We sell servo drives to builders of small pick-and-place and packing machines, and they keep asking for a motor to go with the smallest one. So we need a 200 W AC servo motor under our own label, about 40,000 a year. It's a mid-priced product: it may cost more than a plain motor, but not what a precision one does. Ratings are 3000 r/min, 5000 at most, 0.64 N m continuous and 1.91 N m peak, and it has to turn smoothly at crawling speed. Our drive has a 325 V link and gives it 1.6 A continuous at 92 V, and 4.8 A peak. It also wants 2500 pulses a turn in quadrature, an index and serial commutation data, all on a 5 V supply.

The machine side is fixed: a 60 mm square face, a 50 h7 pilot 3 high, four M4 screws on a 70 mm circle, and a plain round 11 h6 shaft ending 30 mm from the face. Belts pull 245 N sideways at the middle of that shaft, and couplings push or pull 98 N along it. I'd like 20,000 hours at rated speed with both. There's 105 mm behind the face, leads included, and the outlets may reach 50 mm from the axis. Keep it under 1.2 kg with its leads. They end in Mini-Universal MATE-N-LOK plugs, 4-way for power and 15-way for feedback, and a torn lead must be replaceable without touching the winding or losing the zero.

It runs all day in 40 °C air on an aluminium plate of at least 130 × 120 × 12, and gets sprayed: IP65, leaving out the shaft opening and the plugs. The factory has presses, machining, winding, moulding, painting and electronics assembly, with the usual suppliers of castings, forgings, extrusions, sheet metal, sintered parts, springs, rubber, magnets and bearings.

The designer's answer:

Positions are measured rearward from the mounting face.

**1. What the shaft asks of the motor**
- Power: 0.64 N m × 314 rad/s = 201 W. The load wants motor speed, so the drive is direct, without gears.
- The drive's current sets the torque constant: 0.64 / 1.6 = 0.40 N m/A, and 1.91 / 4.8 gives the same.
- The bearings' centres lie at 5.5 and 59.2. A 245 N belt pull 15 mm ahead of the face puts 245 × 74.2 / 53.7 = 339 N on the front bearing and 94 N on the rear one.

**2. Torque within a 60 mm square**
- The rotor runs inside the stator, so the winding's heat has a short way out through the body. The stator is 52 outside, 30 inside and 30 long.
- The rotor is 29.3 over its band, which leaves 0.35 mm of air. Rated torque asks for a shear of 0.64 / (2 × 20.2 cm³) = 16 kPa at its surface, and peak torque for 47 kPa.
- A one-piece core would have to be wound through slot openings of 1.6 mm, and needle winding usually stops near 35% copper. Twelve separate teeth are wound in the open and then closed into a ring. Each takes 72 turns of 0.425 mm wire: 10.2 mm² of copper in a half slot of 22 mm², or 46%.
- Four coils in series make 288 turns and 3.1 ohms a phase. I expect 0.69 N m at 1.6 A, 1.93 at 4.8 A and 90 V at rated speed, to be tested.
- Twelve slots and eight poles cog 24 times a turn, every 15 degrees. The magnets lie in two rows, turned 7.5 degrees apart, so that the rows work against each other.
- A 2.3 g magnet pulls outward with about 8 N at 5000 r/min. Its bond holds that: over 117 mm² it is 0.07 MPa, and even hot epoxy bears several. A glass-fibre band backs up the bond.

**3. Getting the heat out**
- Hot copper loses 3 × 1.6² × 3.1 × 1.37 = 33 W. Iron adds an estimated 7 W.
- A single deep cast body would need 2 degrees of core draft. Over 43 mm that is 1.5 mm a side, which boring would have to remove to leave an even wall of 3.5. The body is therefore a front bracket (0 to 20), an extruded frame (20 to 45) and a rear bracket (45 to 63).
- The frame is bored 51.91 and shrunk on the 52 mm stator. Of the 0.09 grip when cold, about 0.04 remains at 100 °C.
- The spigots are turned after shrinking, true to the stator's bore. They have 0.01 to 0.06 of play in the brackets, so each joint can be at most 0.03 off centre.

**4. Which bearing holds the rotor**
- In front, a 12 mm bore is the first standard size that passes over the 11 mm shaft. The 6201 sits from 0.5 to 10.5, mostly within the flange, which saves length.
- The rear bearing, a 6000 with a snap ring, fixes the rotor because the encoder is next to it. Fixed in front, the rotor would move at the encoder by 54 × 11e-6 × 60 K = 0.036 mm, a quarter of the optical gap.
- A wave washer loads the front bearing with 100 N, so at that nominal force a 98 N pull just fails to unload the pair when cold. The price is that a 98 N push adds up to 198 N on the rear bearing. As the body warms, it outgrows the shaft by 0.036 mm, which eases the washer by about 3 N (100 N over 1.1 mm), and the pull then shifts the rotor by the rear bearing's end play. Before release the washer needs more force, and the bearing lives a new sum.
- The C45 shaft bends to about 30 MPa at the undercut in the front journal (4650 N mm / 153 mm³).

**5. 2500 pulses in a hot, short housing**
- A magnetic ring of 15 mm radius with 1 mm poles has 47 pole pairs. Each would have to be split into 213 steps to give 10,000 counts. A glass disc carries 2500 lines directly, at 0.038 pitch.
- Disc and mask stand 0.15 to 0.2 apart. A shim chosen in steps of 0.05 sets this, which is cheaper than holding the whole chain of parts to that.
- The detector board's screws lie outside the 34 mm disc, so the mask can be aligned with the disc in place.
- The detector's signals can't feed a cable by themselves, and they reach 2500 × 5000 / 60 = 208 kHz. On the encoder board a comparator squares both pulse signals and the index, a microcontroller turns the commutation tracks into serial data, and one line driver sends all four signals as pairs.
- The hub has no key. It is turned to the electrical zero through a 12 mm hole in the encoder board, then clamped by its centre screw.

**6. Leads that can be torn off**
- Cables leaving straight back would need some 28 mm to bend, and 94 + 28 is more than 105. Both leave on one side instead: power toward the flange, feedback on a forward slant.
- The three phases and earth plug in from outside, through a 19 × 5.4 window under a small cap. The feedback lead plugs into the encoder board, with slack enough to hold the cover off.
- A crimped ring on each jacket takes the pull.

**7. Keeping spray out**
- O-rings seal the frame and flat gaskets seal cover and cap. All are squeezed 20% against solid stops, so screw torque doesn't set the squeeze. Each cable has a squeezed grommet.
- The shaft passes a gap of 0.3 mm a side. A lip seal would add drag and wear, and the brief leaves this opening out.

**8. Making 40,000 a year**
- Brackets, cover and encoder base: A380, die-cast, with draft on the outer faces and cores. Bearing seats and joint recesses are cut in the same chucking.
- Frame: 6063 extrusion, sawn, bored and turned.
- Laminations: 0.5 mm electrical steel from a progressive die that stacks each tooth.
- Insulators, power cap and cable clamp: moulded glass-filled PBT. Dust ring: moulded polycarbonate.
- Shaft: turned and ground. Hub: turned. Rotor cores: sintered.
- Bearing retainer and earth lug: stamped.
- Connection, detector and encoder boards: FR4.
- Gaskets and power grommet: moulded NBR. Encoder grommet: cut from tube.
- Bought: bearings, snap ring, wave washer, O-rings, magnets, band, wire, slot film, optics, chips, connectors and screws.

**9. Order of assembly**
1. Fit film and insulators to each tooth and wind it. Close and weld the ring, then solder on the connection board.
2. Shrink on the frame, turn its spigots and add the rear bracket with its earth lug.
3. Guide the finished rotor in between centres, with both bearings on it. The rear seat is open right through for this.
4. Add the front bracket and the four M3 × 50 tie screws. The cover's M3 × 35 screws later enter the same tapped holes from behind, and the tips stay 1.2 mm apart.
5. Fit snap ring, retainer, encoder base and detector board. Gauge the height, then add shim, hub and disc. Align the mask and fit the encoder board.
6. Plug in power and close the cap. Plug in feedback, set the zero, tighten the hub and close the cover.

For service, two screws free the power lead and four free the cover. Neither job disturbs the hub.

**10. Check against the brief**
- Torque, speed, current and voltage: to be tested. At 5000 r/min the winding generates about 130 V, which the 325 V link covers.
- Smooth crawling: to be tested.
- 2500 pulses, index, commutation data, 5 V: the disc has the tracks, and the encoder board has the chips that send them. The microcontroller's program still has to be written to the drive's serial format, and the signals up to 5000 r/min are to be tested.
- Mounting face, shaft and plugs: met, with a 60 mm square, a 50 h7 pilot 3 high, four 4.5 mm holes on 70, an 11 h6 shaft ending at 30, and plugs of 4 and 15 ways.
- Strength under belt pull and thrust: met for the shaft, whose 30 MPa, tripled for the undercut's sharp corner, is 90 against the 250 or so that C45 bears in rotating bending; to be tested for the brackets and their joints.
- 20,000 h with both loads: missed. The rear bearing carries 0.56 × 94 + 1.5 × 198 = 350 N, and (4620 / 350)³ million turns last about 12,800 h. With thrust alone it reaches about 20,900 h, at the nominal preload. Before release the rear bearing must become a 6201 with a snap ring: with its thrust factor of 1.7 it carries 0.56 × 94 + 1.7 × 198 = 389 N, and (6800 / 389)³ million turns last about 29,700 h. At 32 mm outside it won't pass through the 30 mm stator bore, so it must go on from behind once the rotor is in, and the shaft and the parts around the bearing must be laid out afresh, which may take some of the 11 mm left in length. The model still has the 6000 and the layout around it. The front 6201 carries 0.56 × 339 + 1.9 × 100 = 380 N and lasts about 31,900 h. For both, the grease's life at working heat has yet to be worked out.
- Length: met, 94 mm of 105. Outlets: met, 42.3 mm of 50 from the axis; the feedback lead needs more room beyond that to bend.
- Mass: met, 1.0 kg of 1.2 with leads.
- IP65: to be tested. The open shaft gap is the weak spot if a machine leaves it exposed.
- All day at 40 °C: to be tested. I expect about 115 °C in a winding allowed 130.
- Replaceable leads: met by the layout; releasing the phase plug and the earth receptacle through the window is to be tested.
- Price: not costed. Choosing the shim and aligning the optics under a microscope are hand work on every motor, which must be timed and costed for 40,000 a year before release.

design.py (build123d, millimetres) builds the pieces and their assembly, and ends with product, the parts list, where each made piece names the folder of its shop programs. Its other words: bodies: what moves as one, the first standing still; joins: how the copies of a body hold; joints: a tree, each at 0 in the pose drawn; flexible: thin and springy; cables: drawn only; order: each copy with the way it comes from, and how far; show: about six seconds of the product at work; stands: false if it is held, hung or bolted down; mounted: what a wall, door or bench holds; in_place: wound, tied or threaded where it sits; yearly: how many are made in a year; spec: the ratings, loads, sizes and flows of such a product; drives: what moves each axis; tools: tool points with their payload; tolerances: datums, sizes and fits that matter, by piece. Part 1 of 3:

FILE: design.py
"""AC servo motor, 200 W, 3000 r/min, 60 mm flange, with an optical encoder and two pigtails."""
import functools
import math

from build123d import *

# The motor's own axes: z runs rearward from the mounting face, +y points to the cable outlets.


def sin(degrees):
    return math.sin(math.radians(degrees))


def cos(degrees):
    return math.cos(math.radians(degrees))


def tan(degrees):
    return math.tan(math.radians(degrees))


def polar(radius, degrees):
    return radius * cos(degrees), radius * sin(degrees)


def turned_by(point, degrees):
    return point[0] * cos(degrees) - point[1] * sin(degrees), point[0] * sin(degrees) + point[1] * cos(degrees)


STANDING, HANGING = (Align.CENTER, Align.CENTER, Align.MIN), (Align.CENTER, Align.CENTER, Align.MAX)

# Flange: the 60 mm servo face, pilot 50 h7, four M4 screws on a 70 mm circle
FLANGE, FLANGE_T, FLANGE_CORNER_D = 60, 7, 80
PILOT_D, PILOT_H = 49.99, 3
MOUNT_PCD, MOUNT_HOLE = 70, 4.5
MOUNT_AT = [polar(MOUNT_PCD / 2, 45 + 90 * k) for k in range(4)]

# Body: a round with four ridges, which carry the tie screws
FRAME_Z, REAR_Z, REAR_FACE_Z, LENGTH = 20, 45, 63, 94
BODY_R = 29.5
TIE_X, TIE_Y = 13.5, 26.5
TIE_AT = [(sx * TIE_X, sy * TIE_Y) for sy in (1, -1) for sx in (1, -1)]
DRAFT, CORE_DRAFT, SMALL_DRAFT, CAST_R, SMALL_R = 1, 2, 0.5, 0.8, 0.5
RIDGE_Y = FLANGE / 2 - FRAME_Z * tan(DRAFT)
RIDGE_R, RIDGE_INNER_X, FLANK_ANGLE = RIDGE_Y - TIE_Y, 10.3, 30
CREASE_R, VALLEY_R, ROOT_R = 5, 1, 1.5
NOTCH_W, NOTCH_DEPTH = 6.6, 3.8
STOCK, LEAD_IN = 0.5, 0.3  # machining stock on the castings, and the chamfer of every seat
M2_CLEAR, M25_CLEAR, M3_CLEAR = 2.2, 2.9, 3.4

# Bearings as bore, outside, width and shoulder of the inner ring
FRONT_BEARING, FRONT_BEARING_Z = (12, 32, 10, 18.4), 0.5  # 6201-2RS
REAR_BEARING, BEARING_PROUD = (10, 26, 8, 15.1), 0.2  # 6000-2RS NR; it stands proud by more than groove and snap ring may fall short
REAR_BEARING_Z = REAR_FACE_Z + BEARING_PROUD - REAR_BEARING[2]
SNAP_GROOVE_D, SNAP_GROOVE_W, SNAP_LAND = 24.5, 0.9, 1.3  # the land lies between the groove and the bearing's rear face
SNAP_OD, SNAP_T, SNAP_GAP, SNAP_ROOM = 28.7, 0.8, 3, 30.5  # its room lets the ring spread over the bearing
SNAP_Z = REAR_FACE_Z + BEARING_PROUD - SNAP_LAND - SNAP_T
RACE = 0.3  # a ball's radius, as a share of the bearing's width
WAVE_OD, WAVE_ID, WAVE_T = 31.6, 24.4, 0.45  # it pushes the rotor rearward as hard as the rated thrust can pull it
WAVE_H, WAVE_PRESS = 1.4, 0.15  # its room, and how far it is drawn into each side; free, it is 2.5 high

# Inside of the front bracket
FRONT_SEAT_D, FRONT_SEAT_Z = FRONT_BEARING[1] + 0.01, FRONT_BEARING_Z - WAVE_H
FRONT_BOSS_R, FRONT_BOSS_Z, FRONT_WEB_Z = 19, 9, 3
RIB_T, RIB_Z, RIB_COUNT = 2.5, 8.5, 6
SHAFT_HOLE, PILOT_BORE_R, NOSE_R, NOSE_H = 12.6, 22, 18, 2.8

# Rear bracket, measured from its front face
REAR_L, REAR_WEB = REAR_FACE_Z - REAR_Z, 3
REAR_SEAT_D, SNAP_SEAT_Z = REAR_BEARING[1] + 0.005, SNAP_Z - REAR_Z  # the seat is open, so that the bearing rides in on the rotor
REAR_BOSS_R, REAR_BOSS_Z = 16, 9.8
BOARD_ROOM_D, BOARD_ROOM_DEPTH = 51.4, 11  # bored true to the recess, so that the wall clears the film round the connection board
RIM_OD, RIM_ID, RIM_H = 52.6, 50, 2  # centres the cover outside and the encoder base inside
PAD_Y, PAD_W = 29.8, 26
WINDOW_Z, WINDOW_L, WINDOW_W, WINDOW_R = 12, 19, 5.4, 2
RETAINER_AT = [polar(17.5, a) for a in (15, 135, 255)]
ENCODER_SCREW_R = 22.3
BASE_SCREW_AT = [polar(ENCODER_SCREW_R, a) for a in (165, 345)]
EARTH_AT, EARTH_BOSS_H = (15, 15), 1.5
SCREW_BOSS_R, WALL_BOSS_R, SCREW_BOSS_H = 2.8, 3.6, 2.5
PAD_TAP_DEPTH, PAD_DRILL_DEPTH, WINDOW_DEPTH = 3.8, 5, 7  # the cap's screws end in blind holes

# Stator: twelve interlocked stacks of T-shaped laminations
SLOTS, SHEETS, SHEET_T = 12, 60, 0.5
STACK = SHEETS * SHEET_T
STACK_MID = 31.5
STACK_FRONT, STACK_REAR = STACK_MID - STACK / 2, STACK_MID + STACK / 2
STATOR_R, BORE_R, FRAME_BORE = 26, 15, 51.91  # the frame is shrunk on: 0.09 tight when cold, 0.04 at 100 C
FRAME_BORE_BAND = [-0.03, 0]  # M7, so that it still grips the stator when hot
HALF_PITCH = 180 / SLOTS
TOOTH_W, YOKE_Y, SHOE_Y, SHOE_ANGLE, SHOE_T, TOOTH_ROOT_R = 4, 23, 16.2, 12, 0.6, 0.3
TONGUE_AT, TONGUE_R, SEAM_CHAMFER = 24.75, 0.6, 0.4  # two chamfers sink a seam's weld below the fit
INDEX_GROOVE_R = 0.5  # the shrinking fixture clocks the stator by this groove, and the frame by its ridges
STACK_HOLE, STACK_HOLE_AT, PEG_D, PEG_L = 1.5, (0, 24.1), 1.45, 1.5  # the die's pilot hole, and the insulator's peg in it
DIMPLE_D, DIMPLE_H, DIMPLE_AT = 0.8, 0.25, [(sx * 3, 24.4) for sx in (1, -1)]

# Winding and its insulation: unbroken film in the slots, and elsewhere 2.5 of creepage and 1.5 of air to earth
LINER_T, LINER_OUT, LINER_GAP = 0.15, 2.4, 0.02  # the film stands out of each end of the stack, and keeps off the slot's middle
LONG_FLAP, LONG_FLAP_LEAN, SHORT_FLAP = 6.4, 13, 2.5
WIRE_D, COIL_SEAT_H, COIL_CORNER = 0.425, 2.8, 0.35
COIL_BUILD = [(16.4, 1.8), (17, 2.18), (20.8, 3.05), (22.8, 3.05)]  # depth of the winding along the tooth
INNER_CHEEK_H, INNER_CHEEK_Y, INNER_CHEEK_W = 4.8, 15.3, 7.8
OUTER_CHEEK_H, OUTER_CHEEK_R, OUTER_CHEEK_W, BOARD_REST_H = 5.9, 25.1, 11.8, 6.8
PIN_D, PIN_L, PIN_X, PIN_Y, PIN_FOOT, PIN_HOLE = 0.8, 5.5, 2.3, 23.9, 3, 0.79
KNURL_D, KNURL_Z, KNURL_L, KNURL_TEETH = 0.88, 0.5, 1.8, 6
RING_BOARD_OD, RING_BOARD_ID, RING_BOARD_T, RING_BOARD_HOLE = 50.4, 34, 1.2, 1
RING_BOARD_Z = STACK_REAR + BOARD_REST_H
LIVE_SLEEVE_T, LIVE_SLEEVE_LIP_R = 0.15, 23.2

# The power cable's inner ends, which plug in through the rear bracket's window; sizes as width, length and height
PHASE_SOCKET, PHASE_PLUG, PHASE_PITCH, PLUG_IN = (13, 4.5, 5), (10.6, 10, 3.2), 4, 3.2
PHASE_MOUTH, PHASE_TAIL_BACK, PHASE_TAIL_L = (-2.4, 21.2), 2.8, 1.6
PHASE_TAILS = [(k * PHASE_PITCH, -PHASE_TAIL_BACK) for k in (1, 0, -1)]  # U, V, W
PHASE_AT = [(PHASE_MOUTH[0] + x, PHASE_MOUTH[1] + y) for x, y in PHASE_TAILS]
BLADE_W, BLADE_L, LUG_T, DETENT_D, DETENT_Y = 2.8, 6.3, 0.5, 1.2, 3  # earth tab 2.8 x 0.5, DIN 46244
BLADE_ROOT, LUG_ARM_W, LUG_EYE_D = (6.6, 18), 2.3, 6
RECEPTACLE_W, RECEPTACLE_L, RECEPTACLE_H, BARREL_D, BARREL_L = 3.8, 6.8, 1.6, 2.4, 3.2
LOCK_OD, LOCK_ID, LOCK_T, LOCK_TEETH = 6, 3.2, 0.4, 6  # toothed washer DIN 6797 A, pressed flat
EARTH_Z = REAR_FACE_Z - REAR_WEB - EARTH_BOSS_H

# Joints of the body: the frame's spigots squeeze O-rings 52 x 1 in the brackets' recesses
RECESS_D, SPIGOT_D = 54.4, 54.39  # H7/g6, they centre the rotor in the stator; the spigots are turned after the frame is shrunk on
STACK_STOP_D, STACK_STOP_T = 50.9, 1  # the shoulder that the stator stops on
FRONT_SPIGOT_H, REAR_SPIGOT_H = FRAME_Z - STACK_FRONT + STACK_STOP_T, STACK_REAR - REAR_Z
ORING_D, ORING_CORD, ORING_ROOM = 52, 1, 0.8
CAVITY_R = 25.85
FRAME_L = REAR_Z - FRAME_Z

# Rotor: eight poles in two rows, half a cogging step apart
POLES, ROW_OFFSET, ROW_L = 8, 7.5, STACK / 2
ROTOR_R, BAND_T = 14.5, 0.15  # over the magnets; the band leaves 0.35 of air
CORE_R, CORE_BORE, CORE_RIB_W, CORE_RIB_H = 11.5, 14, 0.8, 0.5
MAGNET_W, MAGNET_EDGE, MAGNET_L, BOND = 7.9, 1.7, ROW_L - 0.2, 0.03

# Shaft: output end 11 h6 x 30
SHAFT_D, SHAFT_OUT, SHAFT_CHAMFER = 10.995, 30, 0.5
FRONT_JOURNAL_D, REAR_JOURNAL_D = FRONT_BEARING[0] + 0.005, REAR_BEARING[0] + 0.005  # k5
COLLAR_D, CORE_SEAT_D, NECK_D, STUB_D = 16, CORE_BORE + 0.025, 13, 7.995  # the stub centres the disc's hub, H6/g5
COLLAR_Z, STUB_Z, SHAFT_END_Z = FRONT_BEARING_Z + FRONT_BEARING[2], REAR_FACE_Z - 0.2, 70.5
UNDERCUT_W, UNDERCUT_DEPTH = 1, 0.2  # run-outs at the shoulders
CENTRE_D, SHAFT_TAP_DEPTH, SHAFT_DRILL_DEPTH = 3, 7.5, 10

# Bearing retainer: it clamps the outer ring onto its snap ring; its screws are tightened to 0.3 N m, which tilts its ears onto their tips; drawn flat
RETAINER_T, RETAINER_OD, RETAINER_ID, RETAINER_EAR_R = 1.2, 31, 22, 3.6
RETAINER_Z = REAR_FACE_Z + BEARING_PROUD

# Encoder
BASE_PILOT_D, BASE_PILOT_H, BASE_R, BASE_SKIRT_R = 49.9, 2.5, 25.4, 22.6
BASE_H, BASE_FLOOR, BASE_HOLE, BASE_SEAT_DEPTH = 7.3, 3.3, 14.6, 0.3
POST_AT, POST_R, POST_TAP_DEPTH = [polar(ENCODER_SCREW_R, a) for a in (30, 150, 270)], 2.25, 5.5
OPTIC_ANGLE, TRACK_R = 210, 15
DETECTOR_BOARD_Z, DETECTOR_BOARD_T = REAR_FACE_Z + BASE_H - BASE_SEAT_DEPTH, 1
DETECTOR_BOARD_X, DETECTOR_BOARD_R, DETECTOR_BOARD_W, DETECTOR_BOARD_CORNER = 10.6, 25, 24, 2.5
DETECTOR_SCREW_AT, DETECTOR_PLAY = [(20.4, sy * 9.2) for sy in (1, -1)], 0.25  # outside the disc, so that the mask can be aligned under it
DETECTOR_W, DETECTOR_H, MASK_W, GLASS_T, OPTIC_GAP = 6, 1.2, 5, 0.5, 0.15  # the gap is more than the rear bearing's end play
DETECTOR_Z = DETECTOR_BOARD_Z + DETECTOR_BOARD_T
DISC_Z, DISC_D, DISC_BORE = DETECTOR_Z + DETECTOR_H + GLASS_T + OPTIC_GAP, 34, 12.2  # the bore leaves room to centre the track
SHIM_OD, SHIM_ID, SHIM_T = 14, 8.06, 0.5  # DIN 988; chosen for each motor from 0.1 to 1 in steps of 0.05, it sets the optic gap, never under its drawn size
HUB_D, HUB_BORE, HUB_BORE_DEPTH, HUB_FLANGE_D, HUB_FLANGE_T, HUB_SPIGOT_D, HUB_SPIGOT_H = 13, 8, 7.8, 20, 1.5, 12, 2
HUB_Z = RETAINER_Z + SHIM_T
HUB_SEAT_Z = DISC_Z - HUB_Z
SPANNER_HOLE, SPANNER_DEPTH, SPANNER_AT = 1.5, 2, [(sx * 4.4, 0) for sx in (1, -1)]  # a pin spanner turns and holds the hub through the board
MAIN_BOARD_Z, MAIN_BOARD_T, MAIN_BOARD_D, MAIN_BOARD_FLAT, MAIN_BOARD_HOLE = 80, 1.6, 50, 20.2, 12
DUST_RING_Z, DUST_RING_R, DUST_RING_T = REAR_FACE_Z + BASE_H + 0.3, 19.4, 1.2  # it hangs from the board, clear of the base
DUST_RING_H = MAIN_BOARD_Z - DUST_RING_Z
LAMP_D, LAMP_L, LAMP_FLANGE_D, LAMP_FLANGE_T, LAMP_PITCH, LAMP_LEAD = 4.65, 5.4, 5.4, 0.4, 2.54, 0.45  # TO-18
LAMP_Z, LAMP_HOLE, LAMP_HOLDER_R, LAMP_HOLDER_H = 79.6, 0.7, 3.9, 3.6
HEADER_WAYS, HEADER_PITCH, HEADER_X, HEADER_PIN, HEADER_HOLE = 10, 1.27, 22.3, 0.4, 0.65
HEADER_W, HEADER_SOCKET_H, HEADER_IN = 2.1, 4.4, 3
CHIP_W, CHIP_L, CHIP_H = 5, 6.4, 1.2  # TSSOP-14 and TSSOP-16, over their leads
COMPARATOR_AT, CONTROLLER_AT, DRIVER_AT = (-12, 3), (14, 3), (14, -7)  # clear of the lead's loop and the board's screws
SOCKET_WAYS, SOCKET_PITCH, SOCKET_Y = 11, 1.25, -14.5  # JST GH, side entry; it faces away from the outlet, so the cores lie in a slack loop
LEAD_SOCKET, LEAD_PLUG, LOOP_R = (17, 4.1, 4.25), (15, 5.7, 2.6), 3.4

# Cover, measured from its mouth
GASKET_T, GASKET_FITTED = 1, 0.8
COVER_Z = REAR_FACE_Z + GASKET_FITTED
COVER_L, COVER_GROW, COVER_CHAMFER, COVER_BLEND = LENGTH - COVER_Z, 0.4, 4, 1.5
COVER_WALL, COVER_BOSS_R = 2.2, 3.25
COVER_LAND_Y = 26.6  # the wall opposite the outlets is thicker, to press the gasket inside the bracket's valleys
COVER_STOP_D = 4.6  # collars that pass the gasket and set its squeeze
COVER_SEAT_Z = COVER_L - COVER_CHAMFER
POCKET_X, POCKET_Y, POCKET_R = 14.7, 27.2, 4.7
WEDGE_W, WEDGE_LEAN, WEDGE_EDGE = 22.5, 12, 0.6
WEDGE_ANGLE, WEDGE_L, ROOF_ANGLE = 27, 16.6, 35
OUTLET_ALONG, OUTLET_DEPTH = 9.3, 10
WEDGE_FOOT = Vector(0, RIDGE_Y + COVER_GROW, 0)
WEDGE_SLOPE = Vector(0, sin(WEDGE_ANGLE), cos(WEDGE_ANGLE))
OUTLET = Plane(WEDGE_FOOT + WEDGE_SLOPE * OUTLET_ALONG, (1, 0, 0), (0, cos(WEDGE_ANGLE), -sin(WEDGE_ANGLE)))
CLAMP_T, CLAMP_FRONT, CLAMP_SCREW_X = 3.7, 8.1, 6.9
CLAMP_TAP_DEPTH, CLAMP_DRILL_DEPTH = 5, 6.1
CABLE_D, CABLE_HOLE, CORE_D, SIGNAL_D = 7, 7.4, 1.6, 1
GROMMET_D, GROMMET_L, GROMMET_BORE, GROMMET_SEAT_D = 9.2, 3, 6.8, 8.9  # seat and cable squeeze a grommet's wall from 1.2 to 0.95
STOP_RING_D, STOP_RING_L = 8.2, 2.5  # crimped on each jacket outside its grommet, it takes a pull on the cable

# Power cap: it stands on its own z = 0, with +y toward the flange and the origin between its screws
CAP_Z, CAP_W, CAP_FRONT, CAP_REAR, CAP_H = 49.5, 26, 10, 12.2, 11.7
CAP_SLOPE_H, CAP_SLOPE_Y, CAP_LEAN, CAP_EDGE = 5.3, 5.3, 22, 1.2
CAP_SCREW_X, CAP_SEAT_H, CAP_POCKET_W, CAP_CABLE_H = 9, 2.2, 6.2, 5.4
CAP_WALL, CAP_POCKET_WALL = 1.8, 1.5
CAP_STOP_W, CAP_STOP_REACH = 5.6, 1.6  # feet that pass the gasket and set its squeeze
SADDLE_W, SADDLE_Y, SADDLE_WALL = 11.8, -1.2, 1.5  # it joins the screw bosses, so that the seal closes on the bracket's pad
CAP_GROMMET_Y, CAP_GROMMET_L, ARCH_LEAN = SADDLE_Y + SADDLE_WALL, 4.5, 2  # the saddle's arch comes down over the plugged-in cable
CAP_RING_Y, CRADLE_L, CRADLE_H = CAP_GROMMET_Y + CAP_GROMMET_L + 0.1, 2, 4.7

# Plugs: Mini-Universal MATE-N-LOK, 4.14 pitch
PLUG_PITCH, PLUG_WALL, PLUG_BODY_L, PLUG_SILO_L, PLUG_SILO_W = 4.14, 0.8, 14, 10, 3.8
PLUG_WEB_Z, PLUG_WEB_T, CONTACT_Z = 13, 1.2, 4
POWER_GRID, SIGNAL_GRID = (2, 2), (5, 3)
# Heat-shrink sleeves as length over the jacket, length over the wires, and bore round the wires
POWER_SLEEVE, SIGNAL_SLEEVE, SLEEVE_T = (13, 8, 5.6), (23, 11, 4.8), 0.75


def half_section(points):
    """A profile of (radius, z) points, to be revolved about z."""
    with BuildSketch(Plane.XZ) as section:
        Polygon(*points, align=None)
    return section.sketch


def body_outline(grow=0.0, z=0.0, bridged=False):
    """The body's section, larger by grow all round. The cover's is bridged flat from ridge to ridge."""
    top, foot = RIDGE_Y + grow, BODY_R / 2
    flank = TIE_X * cos(FLANK_ANGLE) + TIE_Y * sin(FLANK_ANGLE) + RIDGE_R + grow
    outer = [((flank - y * sin(FLANK_ANGLE)) / cos(FLANK_ANGLE), y) for y in (foot, top)]
    inner_x = RIDGE_INNER_X - grow * tan(45 - FLANK_ANGLE / 2)
    inner = [(0, top), (0, foot)] if bridged else [(inner_x, top), (inner_x - (top - foot) * tan(FLANK_ANGLE), foot)]
    with BuildSketch(Plane.XY.offset(z)) as outline:
        Polygon(*outer, *inner, align=None)
        mirror(about=Plane.YZ)
        mirror(about=Plane.XZ)
        Circle(BODY_R + grow)
        corners = sorted({round(abs(v.X), 3) for v in outline.vertices() if abs(v.Y) > foot}, reverse=True)
        for x, radius in zip(corners, (CREASE_R - grow, max(RIDGE_R + grow, VALLEY_R), VALLEY_R + grow, VALLEY_R - grow)):
            fillet(outline.vertices().filter_by(lambda v: abs(abs(v.X) - x) < 0.001), radius)
    return outline.sketch


def drafted(outline, height):
    """A casting's outer form: the outline raised by height, leaning inward by the draft."""
    with BuildPart() as form:
        extrude(outline, height)
        draft(form.faces().filter_by(lambda f: abs(f.normal_at().Z) < 0.5), Plane(form.faces().sort_by(Axis.Z)[0].center()), DRAFT)
    return form.part


def flange_outline(grow=0.0, z=0.0):
    with BuildSketch(Plane.XY.offset(z)) as outline:
        Rectangle(FLANGE + 2 * grow, FLANGE + 2 * grow)
        Circle(FLANGE_CORNER_D / 2 + grow, mode=Mode.INTERSECT)
        fillet(outline.vertices(), ROOT_R + grow)
    return outline.sketch


def recess_section(face, way, spigot):
    """The recess for a spigot of the frame and its O-ring, cut from z = face along way."""
    points = [(RECESS_D / 2 + LEAD_IN, 0), (RECESS_D / 2, LEAD_IN), (RECESS_D / 2, spigot + ORING_ROOM), (CAVITY_R - 1, spigot + ORING_ROOM)]
    return [(r, face + way * depth) for r, depth in points]


def tie_notches(grow=0.0):
    """The four notches in which the tie screws' heads lie below the mounting face."""
    with BuildPart() as notches:
        with BuildSketch(Plane.XY.offset(-STOCK)):
            with Locations(*[(x, y + math.copysign(NOTCH_W / 2, y)) for x, y in TIE_AT]):
                SlotCenterToCenter(NOTCH_W, NOTCH_W + 0.3 + 2 * grow, rotation=90)
        extrude(amount=NOTCH_DEPTH + STOCK, taper=CORE_DRAFT)
        fillet(notches.edges().group_by(Axis.Z)[-1], SMALL_R)
    return notches.part


@functools.cache
def front_casting():
    core = lambda z: z * tan(CORE_DRAFT)
    top, floor = FRAME_Z + STOCK, FRONT_SEAT_Z + STOCK
    recess_r, recess_z = RECESS_D / 2 - STOCK + 0.1, top - FRONT_SPIGOT_H - ORING_ROOM
    root = BODY_R + (FRAME_Z - FLANGE_T - 2 * ROOT_R) * tan(DRAFT)
    with BuildPart() as casting:
        add(drafted(flange_outline(STOCK * tan(DRAFT), -STOCK), FLANGE_T + STOCK))
        add(drafted(body_outline((FRAME_Z - FLANGE_T) * tan(DRAFT), FLANGE_T), top - FLANGE_T))
        # blend from the round body into the flange
        with BuildPart():
            with BuildSketch(Plane.XZ):
                with BuildLine():
                    Polyline((root, FLANGE_T + ROOT_R), (root, FLANGE_T), (root + ROOT_R, FLANGE_T))
                    RadiusArc((root + ROOT_R, FLANGE_T), (root, FLANGE_T + ROOT_R), ROOT_R * 1.1)
                make_face()
            revolve(axis=Axis.Z)
            add(drafted(flange_outline(-FLANGE_T * tan(DRAFT), FLANGE_T), 2 * ROOT_R), mode=Mode.INTERSECT)
        # pilot ring and nose
        pilot_r, pilot_z = PILOT_D / 2 + STOCK, -PILOT_H - STOCK
        with BuildSketch(Plane.XZ) as face:
            Polygon((0, 0), (pilot_r + 1.5, 0), (pilot_r + 1.5, -STOCK), (pilot_r + core(PILOT_H), -STOCK), (pilot_r, pilot_z), (PILOT_BORE_R, pilot_z),
                    (PILOT_BORE_R - LEAD_IN, -STOCK), (NOSE_R + 1, -STOCK), (NOSE_R, -NOSE_H), (0, -NOSE_H), align=None)
            fillet(face.vertices().group_by(Axis.Y)[-2].sort_by(Axis.X)[:-1], CAST_R)
        revolve(axis=Axis.Z)
        # room for the end turns, ribbed, and the cored bearing seat
        with BuildPart(mode=Mode.SUBTRACT) as room:
            with BuildSketch(Plane.XZ) as section:
                Polygon((0, top), (0, FRONT_BOSS_Z), (FRONT_BOSS_R, FRONT_BOSS_Z), (FRONT_BOSS_R + core(FRONT_BOSS_Z - FRONT_WEB_Z), FRONT_WEB_Z),
                        (CAVITY_R - core(top - FRONT_WEB_Z), FRONT_WEB_Z), (CAVITY_R - core(top - recess_z), recess_z),
                        (recess_r - core(top - recess_z), recess_z), (recess_r, top), align=None)
                fillet(section.vertices().group_by(Axis.Y)[0], 1)
                fillet(section.vertices().group_by(Axis.Y)[-2].sort_by(Axis.X)[-1], SMALL_R)
            revolve(axis=Axis.Z)
            with BuildSketch(Plane.XY.offset(FRONT_WEB_Z - 1)):
                with PolarLocations((FRONT_BOSS_R + CAVITY_R) / 2, RIB_COUNT):
                    Rectangle(CAVITY_R - FRONT_BOSS_R + 2, RIB_T + 0.5)
            extrude(amount=RIB_Z - FRONT_WEB_Z + 1, taper=CORE_DRAFT, mode=Mode.SUBTRACT)
            fillet(room.edges(Select.NEW), SMALL_R)
        seat_r, hole_r = FRONT_SEAT_D / 2 - STOCK + 0.2, SHAFT_HOLE / 2 - STOCK + 0.2
        with BuildSketch(Plane.XZ) as seat:
            Polygon((0, FRONT_BOSS_Z), (seat_r, FRONT_BOSS_Z), (seat_r - core(FRONT_BOSS_Z - floor), floor), (hole_r, floor),
                    (hole_r - LEAD_IN, -NOSE_H), (0, -NOSE_H), align=None)
            fillet(seat.vertices().group_by(Axis.X)[-2], CAST_R)
        revolve(axis=Axis.Z, mode=Mode.SUBTRACT)
        add(tie_notches(), mode=Mode.SUBTRACT)
    return casting.part


PILOT_CUT = [(PILOT_D / 2 - LEAD_IN, -PILOT_H), (PILOT_D / 2, LEAD_IN - PILOT_H), (PILOT_D / 2, 0), (FLANGE_CORNER_D / 2 + 1, 0)]
FRONT_SEAT_CUT = [(FRONT_SEAT_D / 2 + SHAFT_CHAMFER, FRONT_BOSS_Z), (FRONT_SEAT_D / 2, FRONT_BOSS_Z - SHAFT_CHAMFER), (FRONT_SEAT_D / 2, FRONT_SEAT_Z),
                  (SHAFT_HOLE / 2 + LEAD_IN, FRONT_SEAT_Z), (SHAFT_HOLE / 2, FRONT_SEAT_Z - LEAD_IN), (SHAFT_HOLE / 2, -PILOT_H)]


def make_front_bracket():
    with BuildPart() as bracket:
        add(front_casting())
        revolve(half_section([(0, -PILOT_H), *PILOT_CUT, (PILOT_CUT[-1][0], -2 * PILOT_H), (0, -2 * PILOT_H)]), Axis.Z, mode=Mode.SUBTRACT)
        split(bisect_by=Plane.XY.offset(FRAME_Z), keep=Keep.BOTTOM)
        recess = recess_section(FRAME_Z, -1, FRONT_SPIGOT_H)
        revolve(half_section([(0, FRAME_Z), *recess, (0, recess[-1][1])]), Axis.Z, mode=Mode.SUBTRACT)
        revolve(half_section([(0, FRONT_BOSS_Z), *FRONT_SEAT_CUT, (0, -PILOT_H)]), Axis.Z, mode=Mode.SUBTRACT)
        with Locations(*MOUNT_AT):
            Hole(MOUNT_HOLE / 2)
        with Locations(*TIE_AT):
            Hole(M3_CLEAR / 2)
    return bracket.part


STACK_STOP_Z, FRAME_END_Z = STACK_FRONT - FRAME_Z, FRAME_L + REAR_SPIGOT_H
FRAME_BORE_CUT = [(FRAME_BORE / 2 + LEAD_IN / 2, FRAME_END_Z), (FRAME_BORE / 2, FRAME_END_Z - LEAD_IN), (FRAME_BORE / 2, STACK_STOP_Z), (STACK_STOP_D / 2, STACK_STOP_Z)]


def spigot_section(face, way, height):
    """A spigot that stands on z = face along way, from its end to its root."""
    return [(r, face + way * z) for r, z in ((SPIGOT_D / 2 - LEAD_IN / 2, height), (SPIGOT_D / 2, height - LEAD_IN), (SPIGOT_D / 2, 0))]


FRAME_SPIGOTS = spigot_section(0, -1, FRONT_SPIGOT_H), spigot_section(FRAME_L, 1, REAR_SPIGOT_H)


def make_frame():
    front, rear = FRAME_SPIGOTS
    with BuildPart() as frame:
        extrude(body_outline(), FRAME_L)
        Cylinder(FRAME_BORE / 2, 4 * FRAME_L, mode=Mode.SUBTRACT)
        revolve(half_section([*FRAME_BORE_CUT, (STACK_STOP_D / 2, -FRONT_SPIGOT_H), *front, *rear[::-1]]), Axis.Z)
        with Locations((0, 0, STACK_STOP_Z)):
            Cylinder(FRAME_BORE / 2 + UNDERCUT_DEPTH, UNDERCUT_W, align=STANDING, mode=Mode.SUBTRACT)
        with Locations(*TIE_AT):
            Hole(M3_CLEAR / 2)
    return frame.part


@functools.cache
def rear_casting():
    core = lambda z: z * tan(CORE_DRAFT)
    top, web, floor = REAR_L + STOCK, REAR_L - REAR_WEB, SNAP_SEAT_Z + STOCK
    with BuildPart() as casting:
        add(drafted(body_outline(STOCK * tan(DRAFT), -STOCK), top + STOCK))
        # pad for the power cap
        with BuildSketch(Plane.XY.offset(-STOCK)):
            with Locations((0, PAD_Y + STOCK + 0.2)):
                Rectangle(PAD_W, 5, align=(Align.CENTER, Align.MAX))
        extrude(amount=top + STOCK, taper=DRAFT)
        rim_top = top + RIM_H
        revolve(half_section([(RIM_ID / 2 - STOCK - 0.1, top), (RIM_OD / 2 + STOCK + 0.1, top), (RIM_OD / 2 + STOCK - 0.1, rim_top), (RIM_ID / 2 - STOCK + 0.1, rim_top)]), Axis.Z)
        fillet(casting.edges().group_by(Axis.Z)[-3].filter_by(lambda e: e.is_closed), SMALL_R)
        # room for the end turns and leads, with the screw bosses
        with BuildPart(mode=Mode.SUBTRACT) as room:
            revolve(half_section([(0, -STOCK), (CAVITY_R, -STOCK), (CAVITY_R - core(web + STOCK), web), (REAR_BOSS_R + core(web - REAR_BOSS_Z), web),
                                  (REAR_BOSS_R, REAR_BOSS_Z), (0, REAR_BOSS_Z)]), Axis.Z)
            for places, r, height in ((RETAINER_AT, SCREW_BOSS_R, SCREW_BOSS_H), (BASE_SCREW_AT, WALL_BOSS_R, SCREW_BOSS_H), ([EARTH_AT], SCREW_BOSS_R, EARTH_BOSS_H)):
                with Locations(*[(x, y, web - height) for x, y in places]):
                    Cone(r, r + LEAD_IN, height + 1, align=STANDING, mode=Mode.SUBTRACT)
            fillet(room.edges().group_by(Axis.Z)[-1], SMALL_R)
        seat_r, snap_r = REAR_SEAT_D / 2 - STOCK + 0.2, SNAP_ROOM / 2 - STOCK + 0.2
        with BuildSketch(Plane.XZ) as seat:
            Polygon((0, top), (snap_r, top), (snap_r - core(top - floor), floor), (seat_r, floor),
                    (seat_r - core(floor - REAR_BOSS_Z), REAR_BOSS_Z), (0, REAR_BOSS_Z), align=None)
            fillet(seat.vertices().group_by(Axis.X)[-2], SMALL_R)
        revolve(axis=Axis.Z, mode=Mode.SUBTRACT)
    return casting.part


RIM_OUTER_CUT = [(RIM_OD / 2 - LEAD_IN, REAR_L + RIM_H), (RIM_OD / 2, REAR_L + RIM_H - LEAD_IN), (RIM_OD / 2, REAR_L), (BODY_R + 5, REAR_L)]
RIM_INNER_CUT = [(RIM_ID / 2 + LEAD_IN, REAR_L + RIM_H), (RIM_ID / 2, REAR_L + RIM_H - LEAD_IN), (RIM_ID / 2, REAR_L), (SNAP_ROOM / 2 + LEAD_IN, REAR_L),
                 (SNAP_ROOM / 2, REAR_L - LEAD_IN), (SNAP_ROOM / 2, SNAP_SEAT_Z), (REAR_SEAT_D / 2 - 1, SNAP_SEAT_Z)]
REAR_SEAT_CUT = [(REAR_SEAT_D / 2 + SHAFT_CHAMFER, REAR_BOSS_Z), (REAR_SEAT_D / 2, REAR_BOSS_Z + SHAFT_CHAMFER), (REAR_SEAT_D / 2, REAR_L)]
BOARD_ROOM_CUT = [(BOARD_ROOM_D / 2, REAR_SPIGOT_H + ORING_ROOM), (BOARD_ROOM_D / 2, BOARD_ROOM_DEPTH), (BOARD_ROOM_D / 2 - STOCK, BOARD_ROOM_DEPTH + STOCK)]
CAP_SCREW_AT = [(sx * CAP_SCREW_X, CAP_Z - REAR_Z) for sx in (1, -1)]


def make_rear_bracket():
    with BuildPart() as bracket:
        add(rear_casting())
        above = REAR_L + 2 * RIM_H
        revolve(half_section([(0, above), (0, SNAP_SEAT_Z), *RIM_INNER_CUT[::-1], *RIM_OUTER_CUT, (RIM_OUTER_CUT[-1][0], above)]), Axis.Z, mode=Mode.SUBTRACT)
        split(bisect_by=Plane.XY, keep=Keep.TOP)
        recess = recess_section(0, 1, REAR_SPIGOT_H)
        revolve(half_section([(0, 0), *recess, (0, recess[-1][1])]), Axis.Z, mode=Mode.SUBTRACT)
        revolve(half_section([*BOARD_ROOM_CUT, (BOARD_ROOM_CUT[-1][0], BOARD_ROOM_CUT[0][1])]), Axis.Z, mode=Mode.SUBTRACT)
        revolve(half_section([(0, REAR_BOSS_Z), *REAR_SEAT_CUT, (0, REAR_L)]), Axis.Z, mode=Mode.SUBTRACT)
        with Locations(*TIE_AT, EARTH_AT):
            Hole(3 / 2)  # M3
        with Locations(*BASE_SCREW_AT, *RETAINER_AT):
            Hole(2.5 / 2)  # M2.5
        # the cap's seat, with the window for the cable's plugs and two M3 holes
        pad = Plane.XZ.offset(-PAD_Y)
        split(bisect_by=pad, keep=Keep.TOP)
        with BuildSketch(pad):
            with Locations((0, WINDOW_Z)):
                RectangleRounded(WINDOW_L, WINDOW_W, WINDOW_R)
        extrude(amount=WINDOW_DEPTH, mode=Mode.SUBTRACT)
        for d, depth in ((3, PAD_TAP_DEPTH), (2.5, PAD_DRILL_DEPTH - 0.4)):
            with BuildSketch(pad):
                with Locations(*CAP_SCREW_AT):
                    Circle(d / 2)
            extrude(amount=depth, mode=Mode.SUBTRACT)
    return bracket.part


def lamination_outline():
    """Its origin is the motor's axis, and its tooth points inward from +y."""
    yoke_r, chamfer_angle = YOKE_Y / cos(HALF_PITCH), math.degrees(SEAM_CHAMFER / STATOR_R)
    right = [polar(BORE_R, 90 - SHOE_ANGLE), polar(BORE_R + SHOE_T, 90 - SHOE_ANGLE), (TOOTH_W / 2, SHOE_Y), (TOOTH_W / 2, YOKE_Y),
             polar(yoke_r, 90 - HALF_PITCH), polar(STATOR_R - SEAM_CHAMFER, 90 - HALF_PITCH), polar(STATOR_R, 90 - HALF_PITCH + chamfer_angle)]
    left = [(-x, y) for x, y in right]
    with BuildSketch() as outline:
        with BuildLine():
            Polyline(*right)
            ThreePointArc(right[-1], (0, STATOR_R), left[-1])
            Polyline(*left)
            ThreePointArc(left[0], (0, BORE_R), right[0])
        make_face()
        fillet(outline.vertices().filter_by(lambda v: abs(v.Y - YOKE_Y) < 0.01 and abs(v.X) < TOOTH_W), TOOTH_ROOT_R)
        with Locations(polar(TONGUE_AT, 90 + HALF_PITCH)):
            Circle(TONGUE_R)
        with Locations(polar(TONGUE_AT, 90 - HALF_PITCH)):
            Circle(TONGUE_R + 0.02, mode=Mode.SUBTRACT)
        with Locations((0, STATOR_R)):
            Circle(INDEX_GROOVE_R, mode=Mode.SUBTRACT)
        with Locations(STACK_HOLE_AT):
            Circle(STACK_HOLE / 2, mode=Mode.SUBTRACT)
    return outline.sketch


def make_lamination():
    """Two half-sheared dimples lock it into the next one as the die stacks them."""
    with BuildPart() as lamination:
        extrude(lamination_outline(), SHEET_T, dir=(0, 0, 1))
        with Locations(*DIMPLE_AT):
            Cylinder(DIMPLE_D / 2, SHEET_T + DIMPLE_H, align=STANDING)
            Cylinder(DIMPLE_D / 2, DIMPLE_H, align=STANDING, mode=Mode.SUBTRACT)
    return lamination.part


def make_end_lamination():
    """Pierced in place of the dimples, it parts one stack from the next."""
    with BuildPart() as lamination:
        extrude(lamination_outline(), SHEET_T, dir=(0, 0, 1))
        with Locations(*DIMPLE_AT):
            Hole(DIMPLE_D / 2)
    return lamination.part


def make_slot_liner():
    """It lines half a slot. Its flaps are held open for winding, then lap over the coil and part it from the next phase."""
    shoe, yoke = [(y * tan(HALF_PITCH) - LINER_GAP, y) for y in (SHOE_Y, YOKE_Y)]
    long_tip = (shoe[0] + LONG_FLAP * sin(LONG_FLAP_LEAN), SHOE_Y + LONG_FLAP * cos(LONG_FLAP_LEAN))
    short_tip = (yoke[0] - SHORT_FLAP * sin(HALF_PITCH), YOKE_Y - SHORT_FLAP * cos(HALF_PITCH))
    with BuildPart() as liner:
        with BuildSketch():
            with BuildLine():
                FilletPolyline(long_tip, shoe, (TOOTH_W / 2, SHOE_Y), (TOOTH_W / 2, YOKE_Y), yoke, short_tip, radius=2 * LINER_T)
                offset(amount=LINER_T, side=Side.LEFT)
            make_face()
        extrude(amount=STACK / 2 + LINER_OUT, both=True)
    return liner.part


def make_insulator():
    """It caps the stack's end at z = 0. Its foot stands between the slot liners; the coil's seat and the cheeks close over their edges."""
    tooth, shoe, yoke = TOOTH_W / 2, INNER_CHEEK_W / 2, OUTER_CHEEK_W / 2
    with BuildPart() as insulator:
        with BuildSketch() as foot:
            right = [(shoe, INNER_CHEEK_Y), (shoe, SHOE_Y), (tooth, SHOE_Y), (tooth, YOKE_Y), (yoke, YOKE_Y), (yoke, STATOR_R)]
            Polygon(*right, *[(-x, y) for x, y in right[::-1]], align=None)
            Circle(OUTER_CHEEK_R, mode=Mode.INTERSECT)
            fillet(foot.vertices().filter_by(lambda v: abs(abs(v.X) - tooth) < 0.01), TOOTH_ROOT_R)
        extrude(amount=LINER_OUT)
        with Locations(STACK_HOLE_AT):
            Cylinder(PEG_D / 2, PEG_L, align=HANGING)
        chamfer(insulator.edges().sort_by(Axis.Z)[0], LEAD_IN)
        with BuildSketch(Plane.XZ.offset(-SHOE_Y)) as seat:
            with Locations((0, COIL_SEAT_H)):
                Rectangle(TOOTH_W + 2 * LINER_T, COIL_SEAT_H - LINER_OUT, align=(Align.CENTER, Align.MAX))
            fillet(seat.vertices().group_by(Axis.Y)[-1], COIL_CORNER)
        extrude(amount=SHOE_Y - YOKE_Y)
        with BuildSketch(Plane.XY.offset(LINER_OUT)):
            with Locations((0, INNER_CHEEK_Y)):
                Rectangle(INNER_CHEEK_W, SHOE_Y + LINER_T - INNER_CHEEK_Y, align=(Align.CENTER, Align.MIN))
        extrude(amount=INNER_CHEEK_H - LINER_OUT, taper=DRAFT)
        with BuildSketch(Plane.XY.offset(LINER_OUT)):
            with Locations((0, YOKE_Y - LINER_T)):
                Rectangle(OUTER_CHEEK_W, 5, align=(Align.CENTER, Align.MIN))
            Circle(OUTER_CHEEK_R, mode=Mode.INTERSECT)
        extrude(amount=OUTER_CHEEK_H - LINER_OUT, taper=DRAFT)
        with Locations((0, PIN_Y, OUTER_CHEEK_H)):
            Cone(0.9, 0.8, BOARD_REST_H - OUTER_CHEEK_H, align=STANDING)
        with Locations((PIN_X, PIN_Y, OUTER_CHEEK_H), (-PIN_X, PIN_Y, OUTER_CHEEK_H)):
            Hole(PIN_HOLE / 2, OUTER_CHEEK_H - PIN_FOOT)
    return insulator.part


def make_coil():
    # 72 turns in seven nested layers, which hold 75 of the thickest wire, 0.488 over its enamel; drawn as their envelope
    width, length, end = TOOTH_W + 2 * LINER_T, STACK + 2 * COIL_SEAT_H, STACK / 2 + OUTER_CHEEK_H
    with BuildPart() as coil:
        for y, build in COIL_BUILD:
            with BuildSketch(Plane.XZ.offset(-y)):
                RectangleRounded(width + 2 * build, length + 2 * build, COIL_CORNER + build)
        loft(ruled=True)
        with BuildSketch(Plane.XZ):
            RectangleRounded(width, length, COIL_CORNER)
        extrude(amount=-STATOR_R, mode=Mode.SUBTRACT)
        # each end is wrapped round a pin
        for x in (PIN_X, -PIN_X):
            start = (x, COIL_BUILD[-1][0] - WIRE_D, end - 1)
            with BuildLine() as tail:
                FilletPolyline(start, (x, start[1], end + WIRE_D), (x, PIN_Y - (PIN_D + WIRE_D) / 2, end + WIRE_D), radius=WIRE_D)
            with BuildSketch(Plane(start)):
                Circle(WIRE_D / 2)
            sweep(path=tail.line)
            with BuildSketch(Plane((x, PIN_Y, end))):
                Circle(PIN_D / 2 + WIRE_D)
                Circle(PIN_D / 2, mode=Mode.SUBTRACT)
            extrude(amount=2 * WIRE_D)
    return coil.part


def make_coil_pin():
    """A straight knurl bites into the insulator."""
    with BuildPart() as pin:
        Cylinder(PIN_D / 2, PIN_L, align=STANDING)
        chamfer(pin.edges().filter_by(GeomType.CIRCLE), 0.15)
        with BuildSketch(Plane.XY.offset(KNURL_Z)):
            RegularPolygon(KNURL_D / 2, KNURL_TEETH)
        extrude(amount=KNURL_L)
    return pin.part


TOOTH_ANGLES = [2 * HALF_PITCH * k for k in range(SLOTS)]
PIN_AT = [turned_by((x, PIN_Y), a) for a in TOOTH_ANGLES for x in (PIN_X, -PIN_X)]


def make_connection_board():
    with BuildPart() as board:
        with BuildSketch():
            Circle(RING_BOARD_OD / 2)
            Circle(RING_BOARD_ID / 2, mode=Mode.SUBTRACT)
            with Locations(*PIN_AT, *PHASE_AT):
                Circle(RING_BOARD_HOLE / 2, mode=Mode.SUBTRACT)
        extrude(amount=RING_BOARD_T)
    return board.part


def make_live_sleeve():
    """Shrunk over the pins and the board's edge, it parts them from the earthed bracket."""
    inside, top = RING_BOARD_OD / 2 + 0.02, PIN_FOOT + PIN_L + 0.1
    with BuildPart() as sleeve:
        revolve(half_section([(inside, 0.2), (inside, top), (LIVE_SLEEVE_LIP_R, top), (LIVE_SLEEVE_LIP_R, top + LIVE_SLEEVE_T),
                              (inside + LIVE_SLEEVE_T, top + LIVE_SLEEVE_T), (inside + LIVE_SLEEVE_T, 0.2)]), Axis.Z)
    return sleeve.part


# The shaft's ground seats as diameter, start and end, and the undercuts that end them at a shoulder
SHAFT_SEATS = [(SHAFT_D, -SHAFT_OUT, -PILOT_H), (FRONT_JOURNAL_D, -PILOT_H, COLLAR_Z), (CORE_SEAT_D, STACK_FRONT, STACK_REAR + SHAFT_CHAMFER),
               (REAR_JOURNAL_D, REAR_BEARING_Z, STUB_Z), (STUB_D, STUB_Z, SHAFT_END_Z)]
SHAFT_UNDERCUTS = [(d - 2 * UNDERCUT_DEPTH, end - UNDERCUT_W if end < STACK_FRONT else start) for d, start, end in SHAFT_SEATS]


def shaft_profiles(stock=0.0):
    """The two halves of the shaft, each from its end toward the collar, with grinding stock on the seats."""
    output, front, core, rear, stub = [(d + 2 * stock, start, end) for d, start, end in SHAFT_SEATS]
    halves = ([output, front, (COLLAR_D, COLLAR_Z, STACK_FRONT)],
              [(d, end, start) for d, start, end in (stub, rear, (NECK_D, core[2], REAR_BEARING_Z), core, (COLLAR_D, COLLAR_Z + 1, STACK_FRONT))])
    profiles = []
    for half in halves:
        profiles.append([])
        for d, start, end in half:
            lead = SHAFT_CHAMFER if d == output[0] else LEAD_IN
            profiles[-1] += [(d / 2 - lead - stock * (d not in (COLLAR_D, NECK_D)), start),
                             (d / 2, start + math.copysign(lead + stock * (d not in (COLLAR_D, NECK_D)), end - start)), (d / 2, end)]
    return profiles


def make_shaft():
    front, rear = shaft_profiles()
    centre, drill = CENTRE_D / 2, 2.5 / 2
    with BuildPart() as shaft:
        revolve(half_section([(0, -SHAFT_OUT + centre / tan(30)), (centre, -SHAFT_OUT), *front[:-1], *rear[-2::-1], (0, SHAFT_END_Z)]), Axis.Z)
        for d, z in SHAFT_UNDERCUTS:
            revolve(half_section([(d / 2, z), (d / 2 + 1, z), (d / 2 + 1, z + UNDERCUT_W), (d / 2, z + UNDERCUT_W)]), Axis.Z, mode=Mode.SUBTRACT)
        # M3 for the hub's screw, with a centre in its mouth
        tapped, drilled = SHAFT_END_Z - SHAFT_TAP_DEPTH, SHAFT_END_Z - SHAFT_DRILL_DEPTH
        revolve(half_section([(0, SHAFT_END_Z), (2, SHAFT_END_Z), (1.5, SHAFT_END_Z - 0.5 / tan(30)), (1.5, tapped), (drill, tapped),
                              (drill, drilled + drill / tan(70)), (0, drilled)]), Axis.Z, mode=Mode.SUBTRACT)
    return shaft.part


def core_outline():
    with BuildSketch() as outline:
        Circle(CORE_R)
        with PolarLocations(CORE_R, POLES, start_angle=180 / POLES):
            RectangleRounded(2 * CORE_RIB_H, CORE_RIB_W, 0.2)
    return outline.sketch


def make_rotor_core():
    with BuildPart() as core:
        extrude(core_outline(), ROW_L)
        Hole(CORE_BORE / 2)
        chamfer(core.edges().filter_by(GeomType.CIRCLE).filter_by(lambda e: abs(e.radius - CORE_BORE / 2) < 0.01), LEAD_IN)
    return core.part


def make_magnet():
    """A loaf-shaped tile; its origin is the motor's axis."""
    back = CORE_R + BOND
    edge = math.sqrt(back**2 - MAGNET_W**2 / 4)
    with BuildPart() as magnet:
        with BuildSketch():
            with BuildLine():
                inner = ThreePointArc((edge, -MAGNET_W / 2), (back, 0), (edge, MAGNET_W / 2))
                crown = ThreePointArc((edge + MAGNET_EDGE, -MAGNET_W / 2), (ROTOR_R, 0), (edge + MAGNET_EDGE, MAGNET_W / 2))
                Line(inner @ 0, crown @ 0)
                Line(inner @ 1, crown @ 1)
            make_face()
        extrude(amount=MAGNET_L / 2, both=True)
    return magnet.part


def make_ring(outside, bore, height):
    with BuildPart() as ring:
        with BuildSketch():
            Circle(outside / 2)
            Circle(bore / 2, mode=Mode.SUBTRACT)
        extrude(amount=height)
    return ring.part


def make_inner_ring(bore, outside, width, shoulder):
    with BuildPart() as ring:
        add(make_ring(shoulder, bore, width))
        chamfer(ring.edges().filter_by(GeomType.CIRCLE).group_by(SortBy.RADIUS)[0], LEAD_IN)
        with Locations((0, 0, width / 2)):
            Torus((bore + outside) / 4, RACE * width + 0.02, mode=Mode.SUBTRACT)
    return ring.part


def make_outer_ring(bore, outside, width, shoulder):
    with BuildPart() as ring:
        add(make_ring(outside, shoulder + 0.6, width))
        chamfer(ring.edges().filter_by(GeomType.CIRCLE).group_by(SortBy.RADIUS)[-1], LEAD_IN)
        with Locations((0, 0, width / 2)):
            Torus((bore + outside) / 4, RACE * width)
    return ring.part


def make_grooved_outer_ring():
    with BuildPart() as ring:
        add(make_outer_ring(*REAR_BEARING))
        add(make_ring(SNAP_OD, SNAP_GROOVE_D, SNAP_GROOVE_W).moved(Pos(0, 0, REAR_BEARING[2] - SNAP_LAND - SNAP_GROOVE_W)), mode=Mode.SUBTRACT)
    return ring.part


def make_snap_ring():
    with BuildPart() as ring:
        add(make_ring(SNAP_OD, SNAP_GROOVE_D, SNAP_T))
        with Locations((0, SNAP_OD / 2)):
            Box(SNAP_GAP, SNAP_OD / 2, 4 * SNAP_T, mode=Mode.SUBTRACT)
    return ring.part


def make_wave_washer():
    wave = (WAVE_H - WAVE_T) / 2 + WAVE_PRESS
    rims = [Edge.make_spline([(*polar(d / 2, a), wave + wave * cos(3 * a)) for a in range(0, 360, 10)], periodic=True) for d in (WAVE_ID, WAVE_OD)]
    with BuildPart() as washer:
        extrude(Face.make_surface_from_curves(*rims), amount=WAVE_T, dir=(0, 0, 1))
    return washer.part


def make_o_ring():
    with BuildPart() as ring:
        Torus((ORING_D + ORING_CORD) / 2, ORING_CORD / 2)
    return ring.part


def make_retainer():
    with BuildPart() as retainer:
        with BuildSketch() as outline:
            Circle(RETAINER_OD / 2)
            with Locations(*RETAINER_AT):
                Circle(RETAINER_EAR_R)
            fillet(outline.vertices().filter_by(lambda v: abs(math.hypot(v.X, v.Y) - RETAINER_OD / 2) < 0.01 and abs(v.Y) > 1), 3)
            Circle(RETAINER_ID / 2, mode=Mode.SUBTRACT)
            with Locations(*RETAINER_AT):
                Circle(M25_CLEAR / 2, mode=Mode.SUBTRACT)
        extrude(amount=RETAINER_T)
    return retainer.part


BASE_DETECTOR_AT = [turned_by(p, OPTIC_ANGLE) for p in DETECTOR_SCREW_AT]

@functools.cache
def base_casting():
    under, post_top = BASE_H - BASE_FLOOR, MAIN_BOARD_Z - REAR_FACE_Z + STOCK
    with BuildPart() as casting:
        revolve(half_section([(BASE_R, -STOCK), (BASE_R - (BASE_H + STOCK) * tan(CORE_DRAFT), BASE_H), (BASE_HOLE / 2 + LEAD_IN, BASE_H), (BASE_HOLE / 2, under),
                              (BASE_SKIRT_R - 1.1, under), (BASE_SKIRT_R - 0.3, under - 0.8), (BASE_SKIRT_R, -STOCK)]), Axis.Z)
        with Locations(*[(x, y, -STOCK) for x, y in (*BASE_SCREW_AT, *BASE_DETECTOR_AT)]):
            Cone(SCREW_BOSS_R - 0.4, SCREW_BOSS_R - 0.1, under + STOCK, align=STANDING)
        with Locations(*[(x, y, BASE_H) for x, y in POST_AT]):
            Cone(POST_R + (post_top - BASE_H) * tan(CORE_DRAFT), POST_R, post_top - BASE_H, align=STANDING)
    return casting.part


BASE_PILOT_CUT = [(BASE_PILOT_D / 2 - LEAD_IN, 0), (BASE_PILOT_D / 2, LEAD_IN), (BASE_PILOT_D / 2, BASE_PILOT_H), (BASE_PILOT_D / 2 + 1, BASE_PILOT_H + 1)]
BASE_SEAT_X, BASE_SEAT_W = DETECTOR_BOARD_X - DETECTOR_PLAY, DETECTOR_BOARD_W + 2 * DETECTOR_PLAY


def make_encoder_base():
    post_top = MAIN_BOARD_Z - REAR_FACE_Z
    with BuildPart() as base:
        add(base_casting())
        revolve(half_section([(0, 0), *BASE_PILOT_CUT, (BASE_PILOT_CUT[-1][0], -1), (0, -1)]), Axis.Z, mode=Mode.SUBTRACT)
        split(bisect_by=Plane.XY.offset(post_top), keep=Keep.BOTTOM)
        # seat of the detector board
        with BuildSketch(Plane.XY.offset(BASE_H).rotated((0, 0, OPTIC_ANGLE))):
            with Locations((BASE_SEAT_X, 0)):
                RectangleRounded(BASE_R, BASE_SEAT_W, DETECTOR_BOARD_CORNER, align=(Align.MIN, Align.CENTER))
        extrude(amount=-BASE_SEAT_DEPTH, mode=Mode.SUBTRACT)
        with Locations(*BASE_SCREW_AT):
            Hole(M25_CLEAR / 2)
        with Locations(*BASE_DETECTOR_AT):
            Hole(2 / 2)  # M2
        with Locations(*[(x, y, post_top) for x, y in POST_AT]):
            Hole(2 / 2, POST_TAP_DEPTH)  # M2
            Hole(1.6 / 2, POST_TAP_DEPTH + 1)
    return base.part


HUB_TOP = HUB_SEAT_Z + HUB_SPIGOT_H
HUB_SLEEVE = [(HUB_D / 2 - LEAD_IN, 0), (HUB_D / 2, LEAD_IN), (HUB_D / 2, HUB_SEAT_Z - HUB_FLANGE_T), (HUB_FLANGE_D / 2, HUB_SEAT_Z - HUB_FLANGE_T)]
HUB_SPIGOT = [(HUB_SPIGOT_D / 2 - LEAD_IN, HUB_TOP), (HUB_SPIGOT_D / 2, HUB_TOP - LEAD_IN), (HUB_SPIGOT_D / 2, HUB_SEAT_Z), (HUB_FLANGE_D / 2, HUB_SEAT_Z)]
HUB_INSIDE = [(HUB_BORE / 2 + LEAD_IN, 0), (HUB_BORE / 2, LEAD_IN), (HUB_BORE / 2, HUB_BORE_DEPTH), (M3_CLEAR / 2, HUB_BORE_DEPTH)]


def make_hub():
    with BuildPart() as hub:
        revolve(half_section([*HUB_SLEEVE, *HUB_SPIGOT[::-1], (M3_CLEAR / 2, HUB_TOP), *HUB_INSIDE[::-1]]), Axis.Z)
        with Locations(*[(x, y, HUB_TOP) for x, y in SPANNER_AT]):
            Hole(SPANNER_HOLE / 2, SPANNER_DEPTH)
    return hub.part


def make_detector_board():
    """Its origin is the motor's axis, and +x runs out through the optics."""
    with BuildPart() as board:
        with BuildSketch():
            with Locations((DETECTOR_BOARD_X, 0)):
                RectangleRounded(DETECTOR_BOARD_R, DETECTOR_BOARD_W, DETECTOR_BOARD_CORNER, align=(Align.MIN, Align.CENTER))
            Circle(DETECTOR_BOARD_R, mode=Mode.INTERSECT)
            with Locations(*DETECTOR_SCREW_AT):
                Circle(2 / 2 + DETECTOR_PLAY, mode=Mode.SUBTRACT)  # M2
        extrude(amount=DETECTOR_BOARD_T)
    return board.part


def make_tile(width, height):
    with BuildPart() as tile:
        Box(width, width, height, align=STANDING)
    return tile.part


def make_chip():
    with BuildPart() as chip:
        Box(CHIP_W, CHIP_L, CHIP_H, align=STANDING)
    return chip.part


HEADER_AT = [turned_by((HEADER_X, (k - (HEADER_WAYS - 1) / 2) * HEADER_PITCH), OPTIC_ANGLE) for k in range(HEADER_WAYS)]
LAMP_LEADS_AT = [turned_by((TRACK_R, y), OPTIC_ANGLE) for y in (-LAMP_PITCH / 2, LAMP_PITCH / 2)]


def make_header():
    with BuildPart() as header:
        with GridLocations(0, HEADER_PITCH, 1, HEADER_WAYS):
            Box(HEADER_PIN, HEADER_PIN, MAIN_BOARD_Z - HEADER_SOCKET_H + HEADER_IN - DETECTOR_Z, align=STANDING)
            Box(2, HEADER_PIN, HEADER_PIN, align=STANDING)
        with Locations((0, 0, 1.5)):
            Box(HEADER_W, HEADER_WAYS * HEADER_PITCH, 1.5)
    return header.part


def make_header_socket():
    """It hangs from z = 0, the underside of the encoder board, which can thus be lifted off the header."""
    with BuildPart() as socket:
        Box(HEADER_W, HEADER_WAYS * HEADER_PITCH + 0.4, HEADER_SOCKET_H, align=HANGING)
        with GridLocations(0, HEADER_PITCH, 1, HEADER_WAYS):
            Box(HEADER_PIN, HEADER_PIN, MAIN_BOARD_T + 0.8, align=STANDING)
            with Locations((0, 0, -HEADER_SOCKET_H)):
                Box(HEADER_PIN, HEADER_PIN, HEADER_IN + 0.8, align=STANDING, mode=Mode.SUBTRACT)
    return socket.part


def make_lamp():
    """Its lens gives a parallel beam that covers all of the mask's windows, and blurs the 0.038 pitch by 0.01 over the optic gap."""
    with BuildPart() as lamp:
        Cylinder(LAMP_D / 2, LAMP_L, align=STANDING)
        fillet(lamp.edges().sort_by(Axis.Z)[-1], 0.8)
        Cylinder(LAMP_FLANGE_D / 2, LAMP_FLANGE_T, align=STANDING)
        with GridLocations(LAMP_PITCH, 0, 2, 1):
            Cylinder(LAMP_LEAD / 2, MAIN_BOARD_Z + MAIN_BOARD_T + 1 - LAMP_Z, align=HANGING)
    return lamp.part


def lamp_socket():
    with BuildPart() as socket:
        with Locations((TRACK_R, 0, DUST_RING_H)):
            Cylinder(LAMP_D / 2 + 0.03, LAMP_HOLDER_H, align=HANGING)
            Cylinder(LAMP_FLANGE_D / 2 + 0.1, MAIN_BOARD_Z - LAMP_Z + LAMP_FLANGE_T, align=HANGING)
    return socket.part


def dust_notch():
    """The dust ring straddles the detector and its board."""
    with BuildPart() as notch:
        for width, top in ((DETECTOR_BOARD_W, DETECTOR_Z), (DETECTOR_W, DETECTOR_Z + DETECTOR_H)):
            with Locations((DUST_RING_R, 0)):
                Box(DUST_RING_R, width + 4 * DETECTOR_PLAY, top + 0.3 - DUST_RING_Z, align=STANDING)
    return notch.part


def make_dust_ring():
    """It screens the optics and holds the lamp over the disc, at +x."""
    lean = DUST_RING_H * tan(DRAFT)
    with BuildPart() as ring:
        revolve(half_section([(DUST_RING_R, 0), (DUST_RING_R - lean, DUST_RING_H), (DUST_RING_R - lean - DUST_RING_T, DUST_RING_H), (DUST_RING_R - DUST_RING_T, 0)]), Axis.Z)
        with BuildSketch(Plane.XY.offset(DUST_RING_H)):
            with Locations((TRACK_R, 0)):
                Circle(LAMP_HOLDER_R)
                Rectangle(DUST_RING_R - TRACK_R - DUST_RING_T + 0.4, 2 * LAMP_HOLDER_R, align=(Align.MIN, Align.CENTER))
        extrude(amount=-LAMP_HOLDER_H, taper=DRAFT)
        fillet(ring.edges(Select.NEW).filter_by(lambda e: e.center().Z < DUST_RING_H - 0.1), LEAD_IN)
        add([lamp_socket(), dust_notch()], mode=Mode.SUBTRACT)
    return ring.part
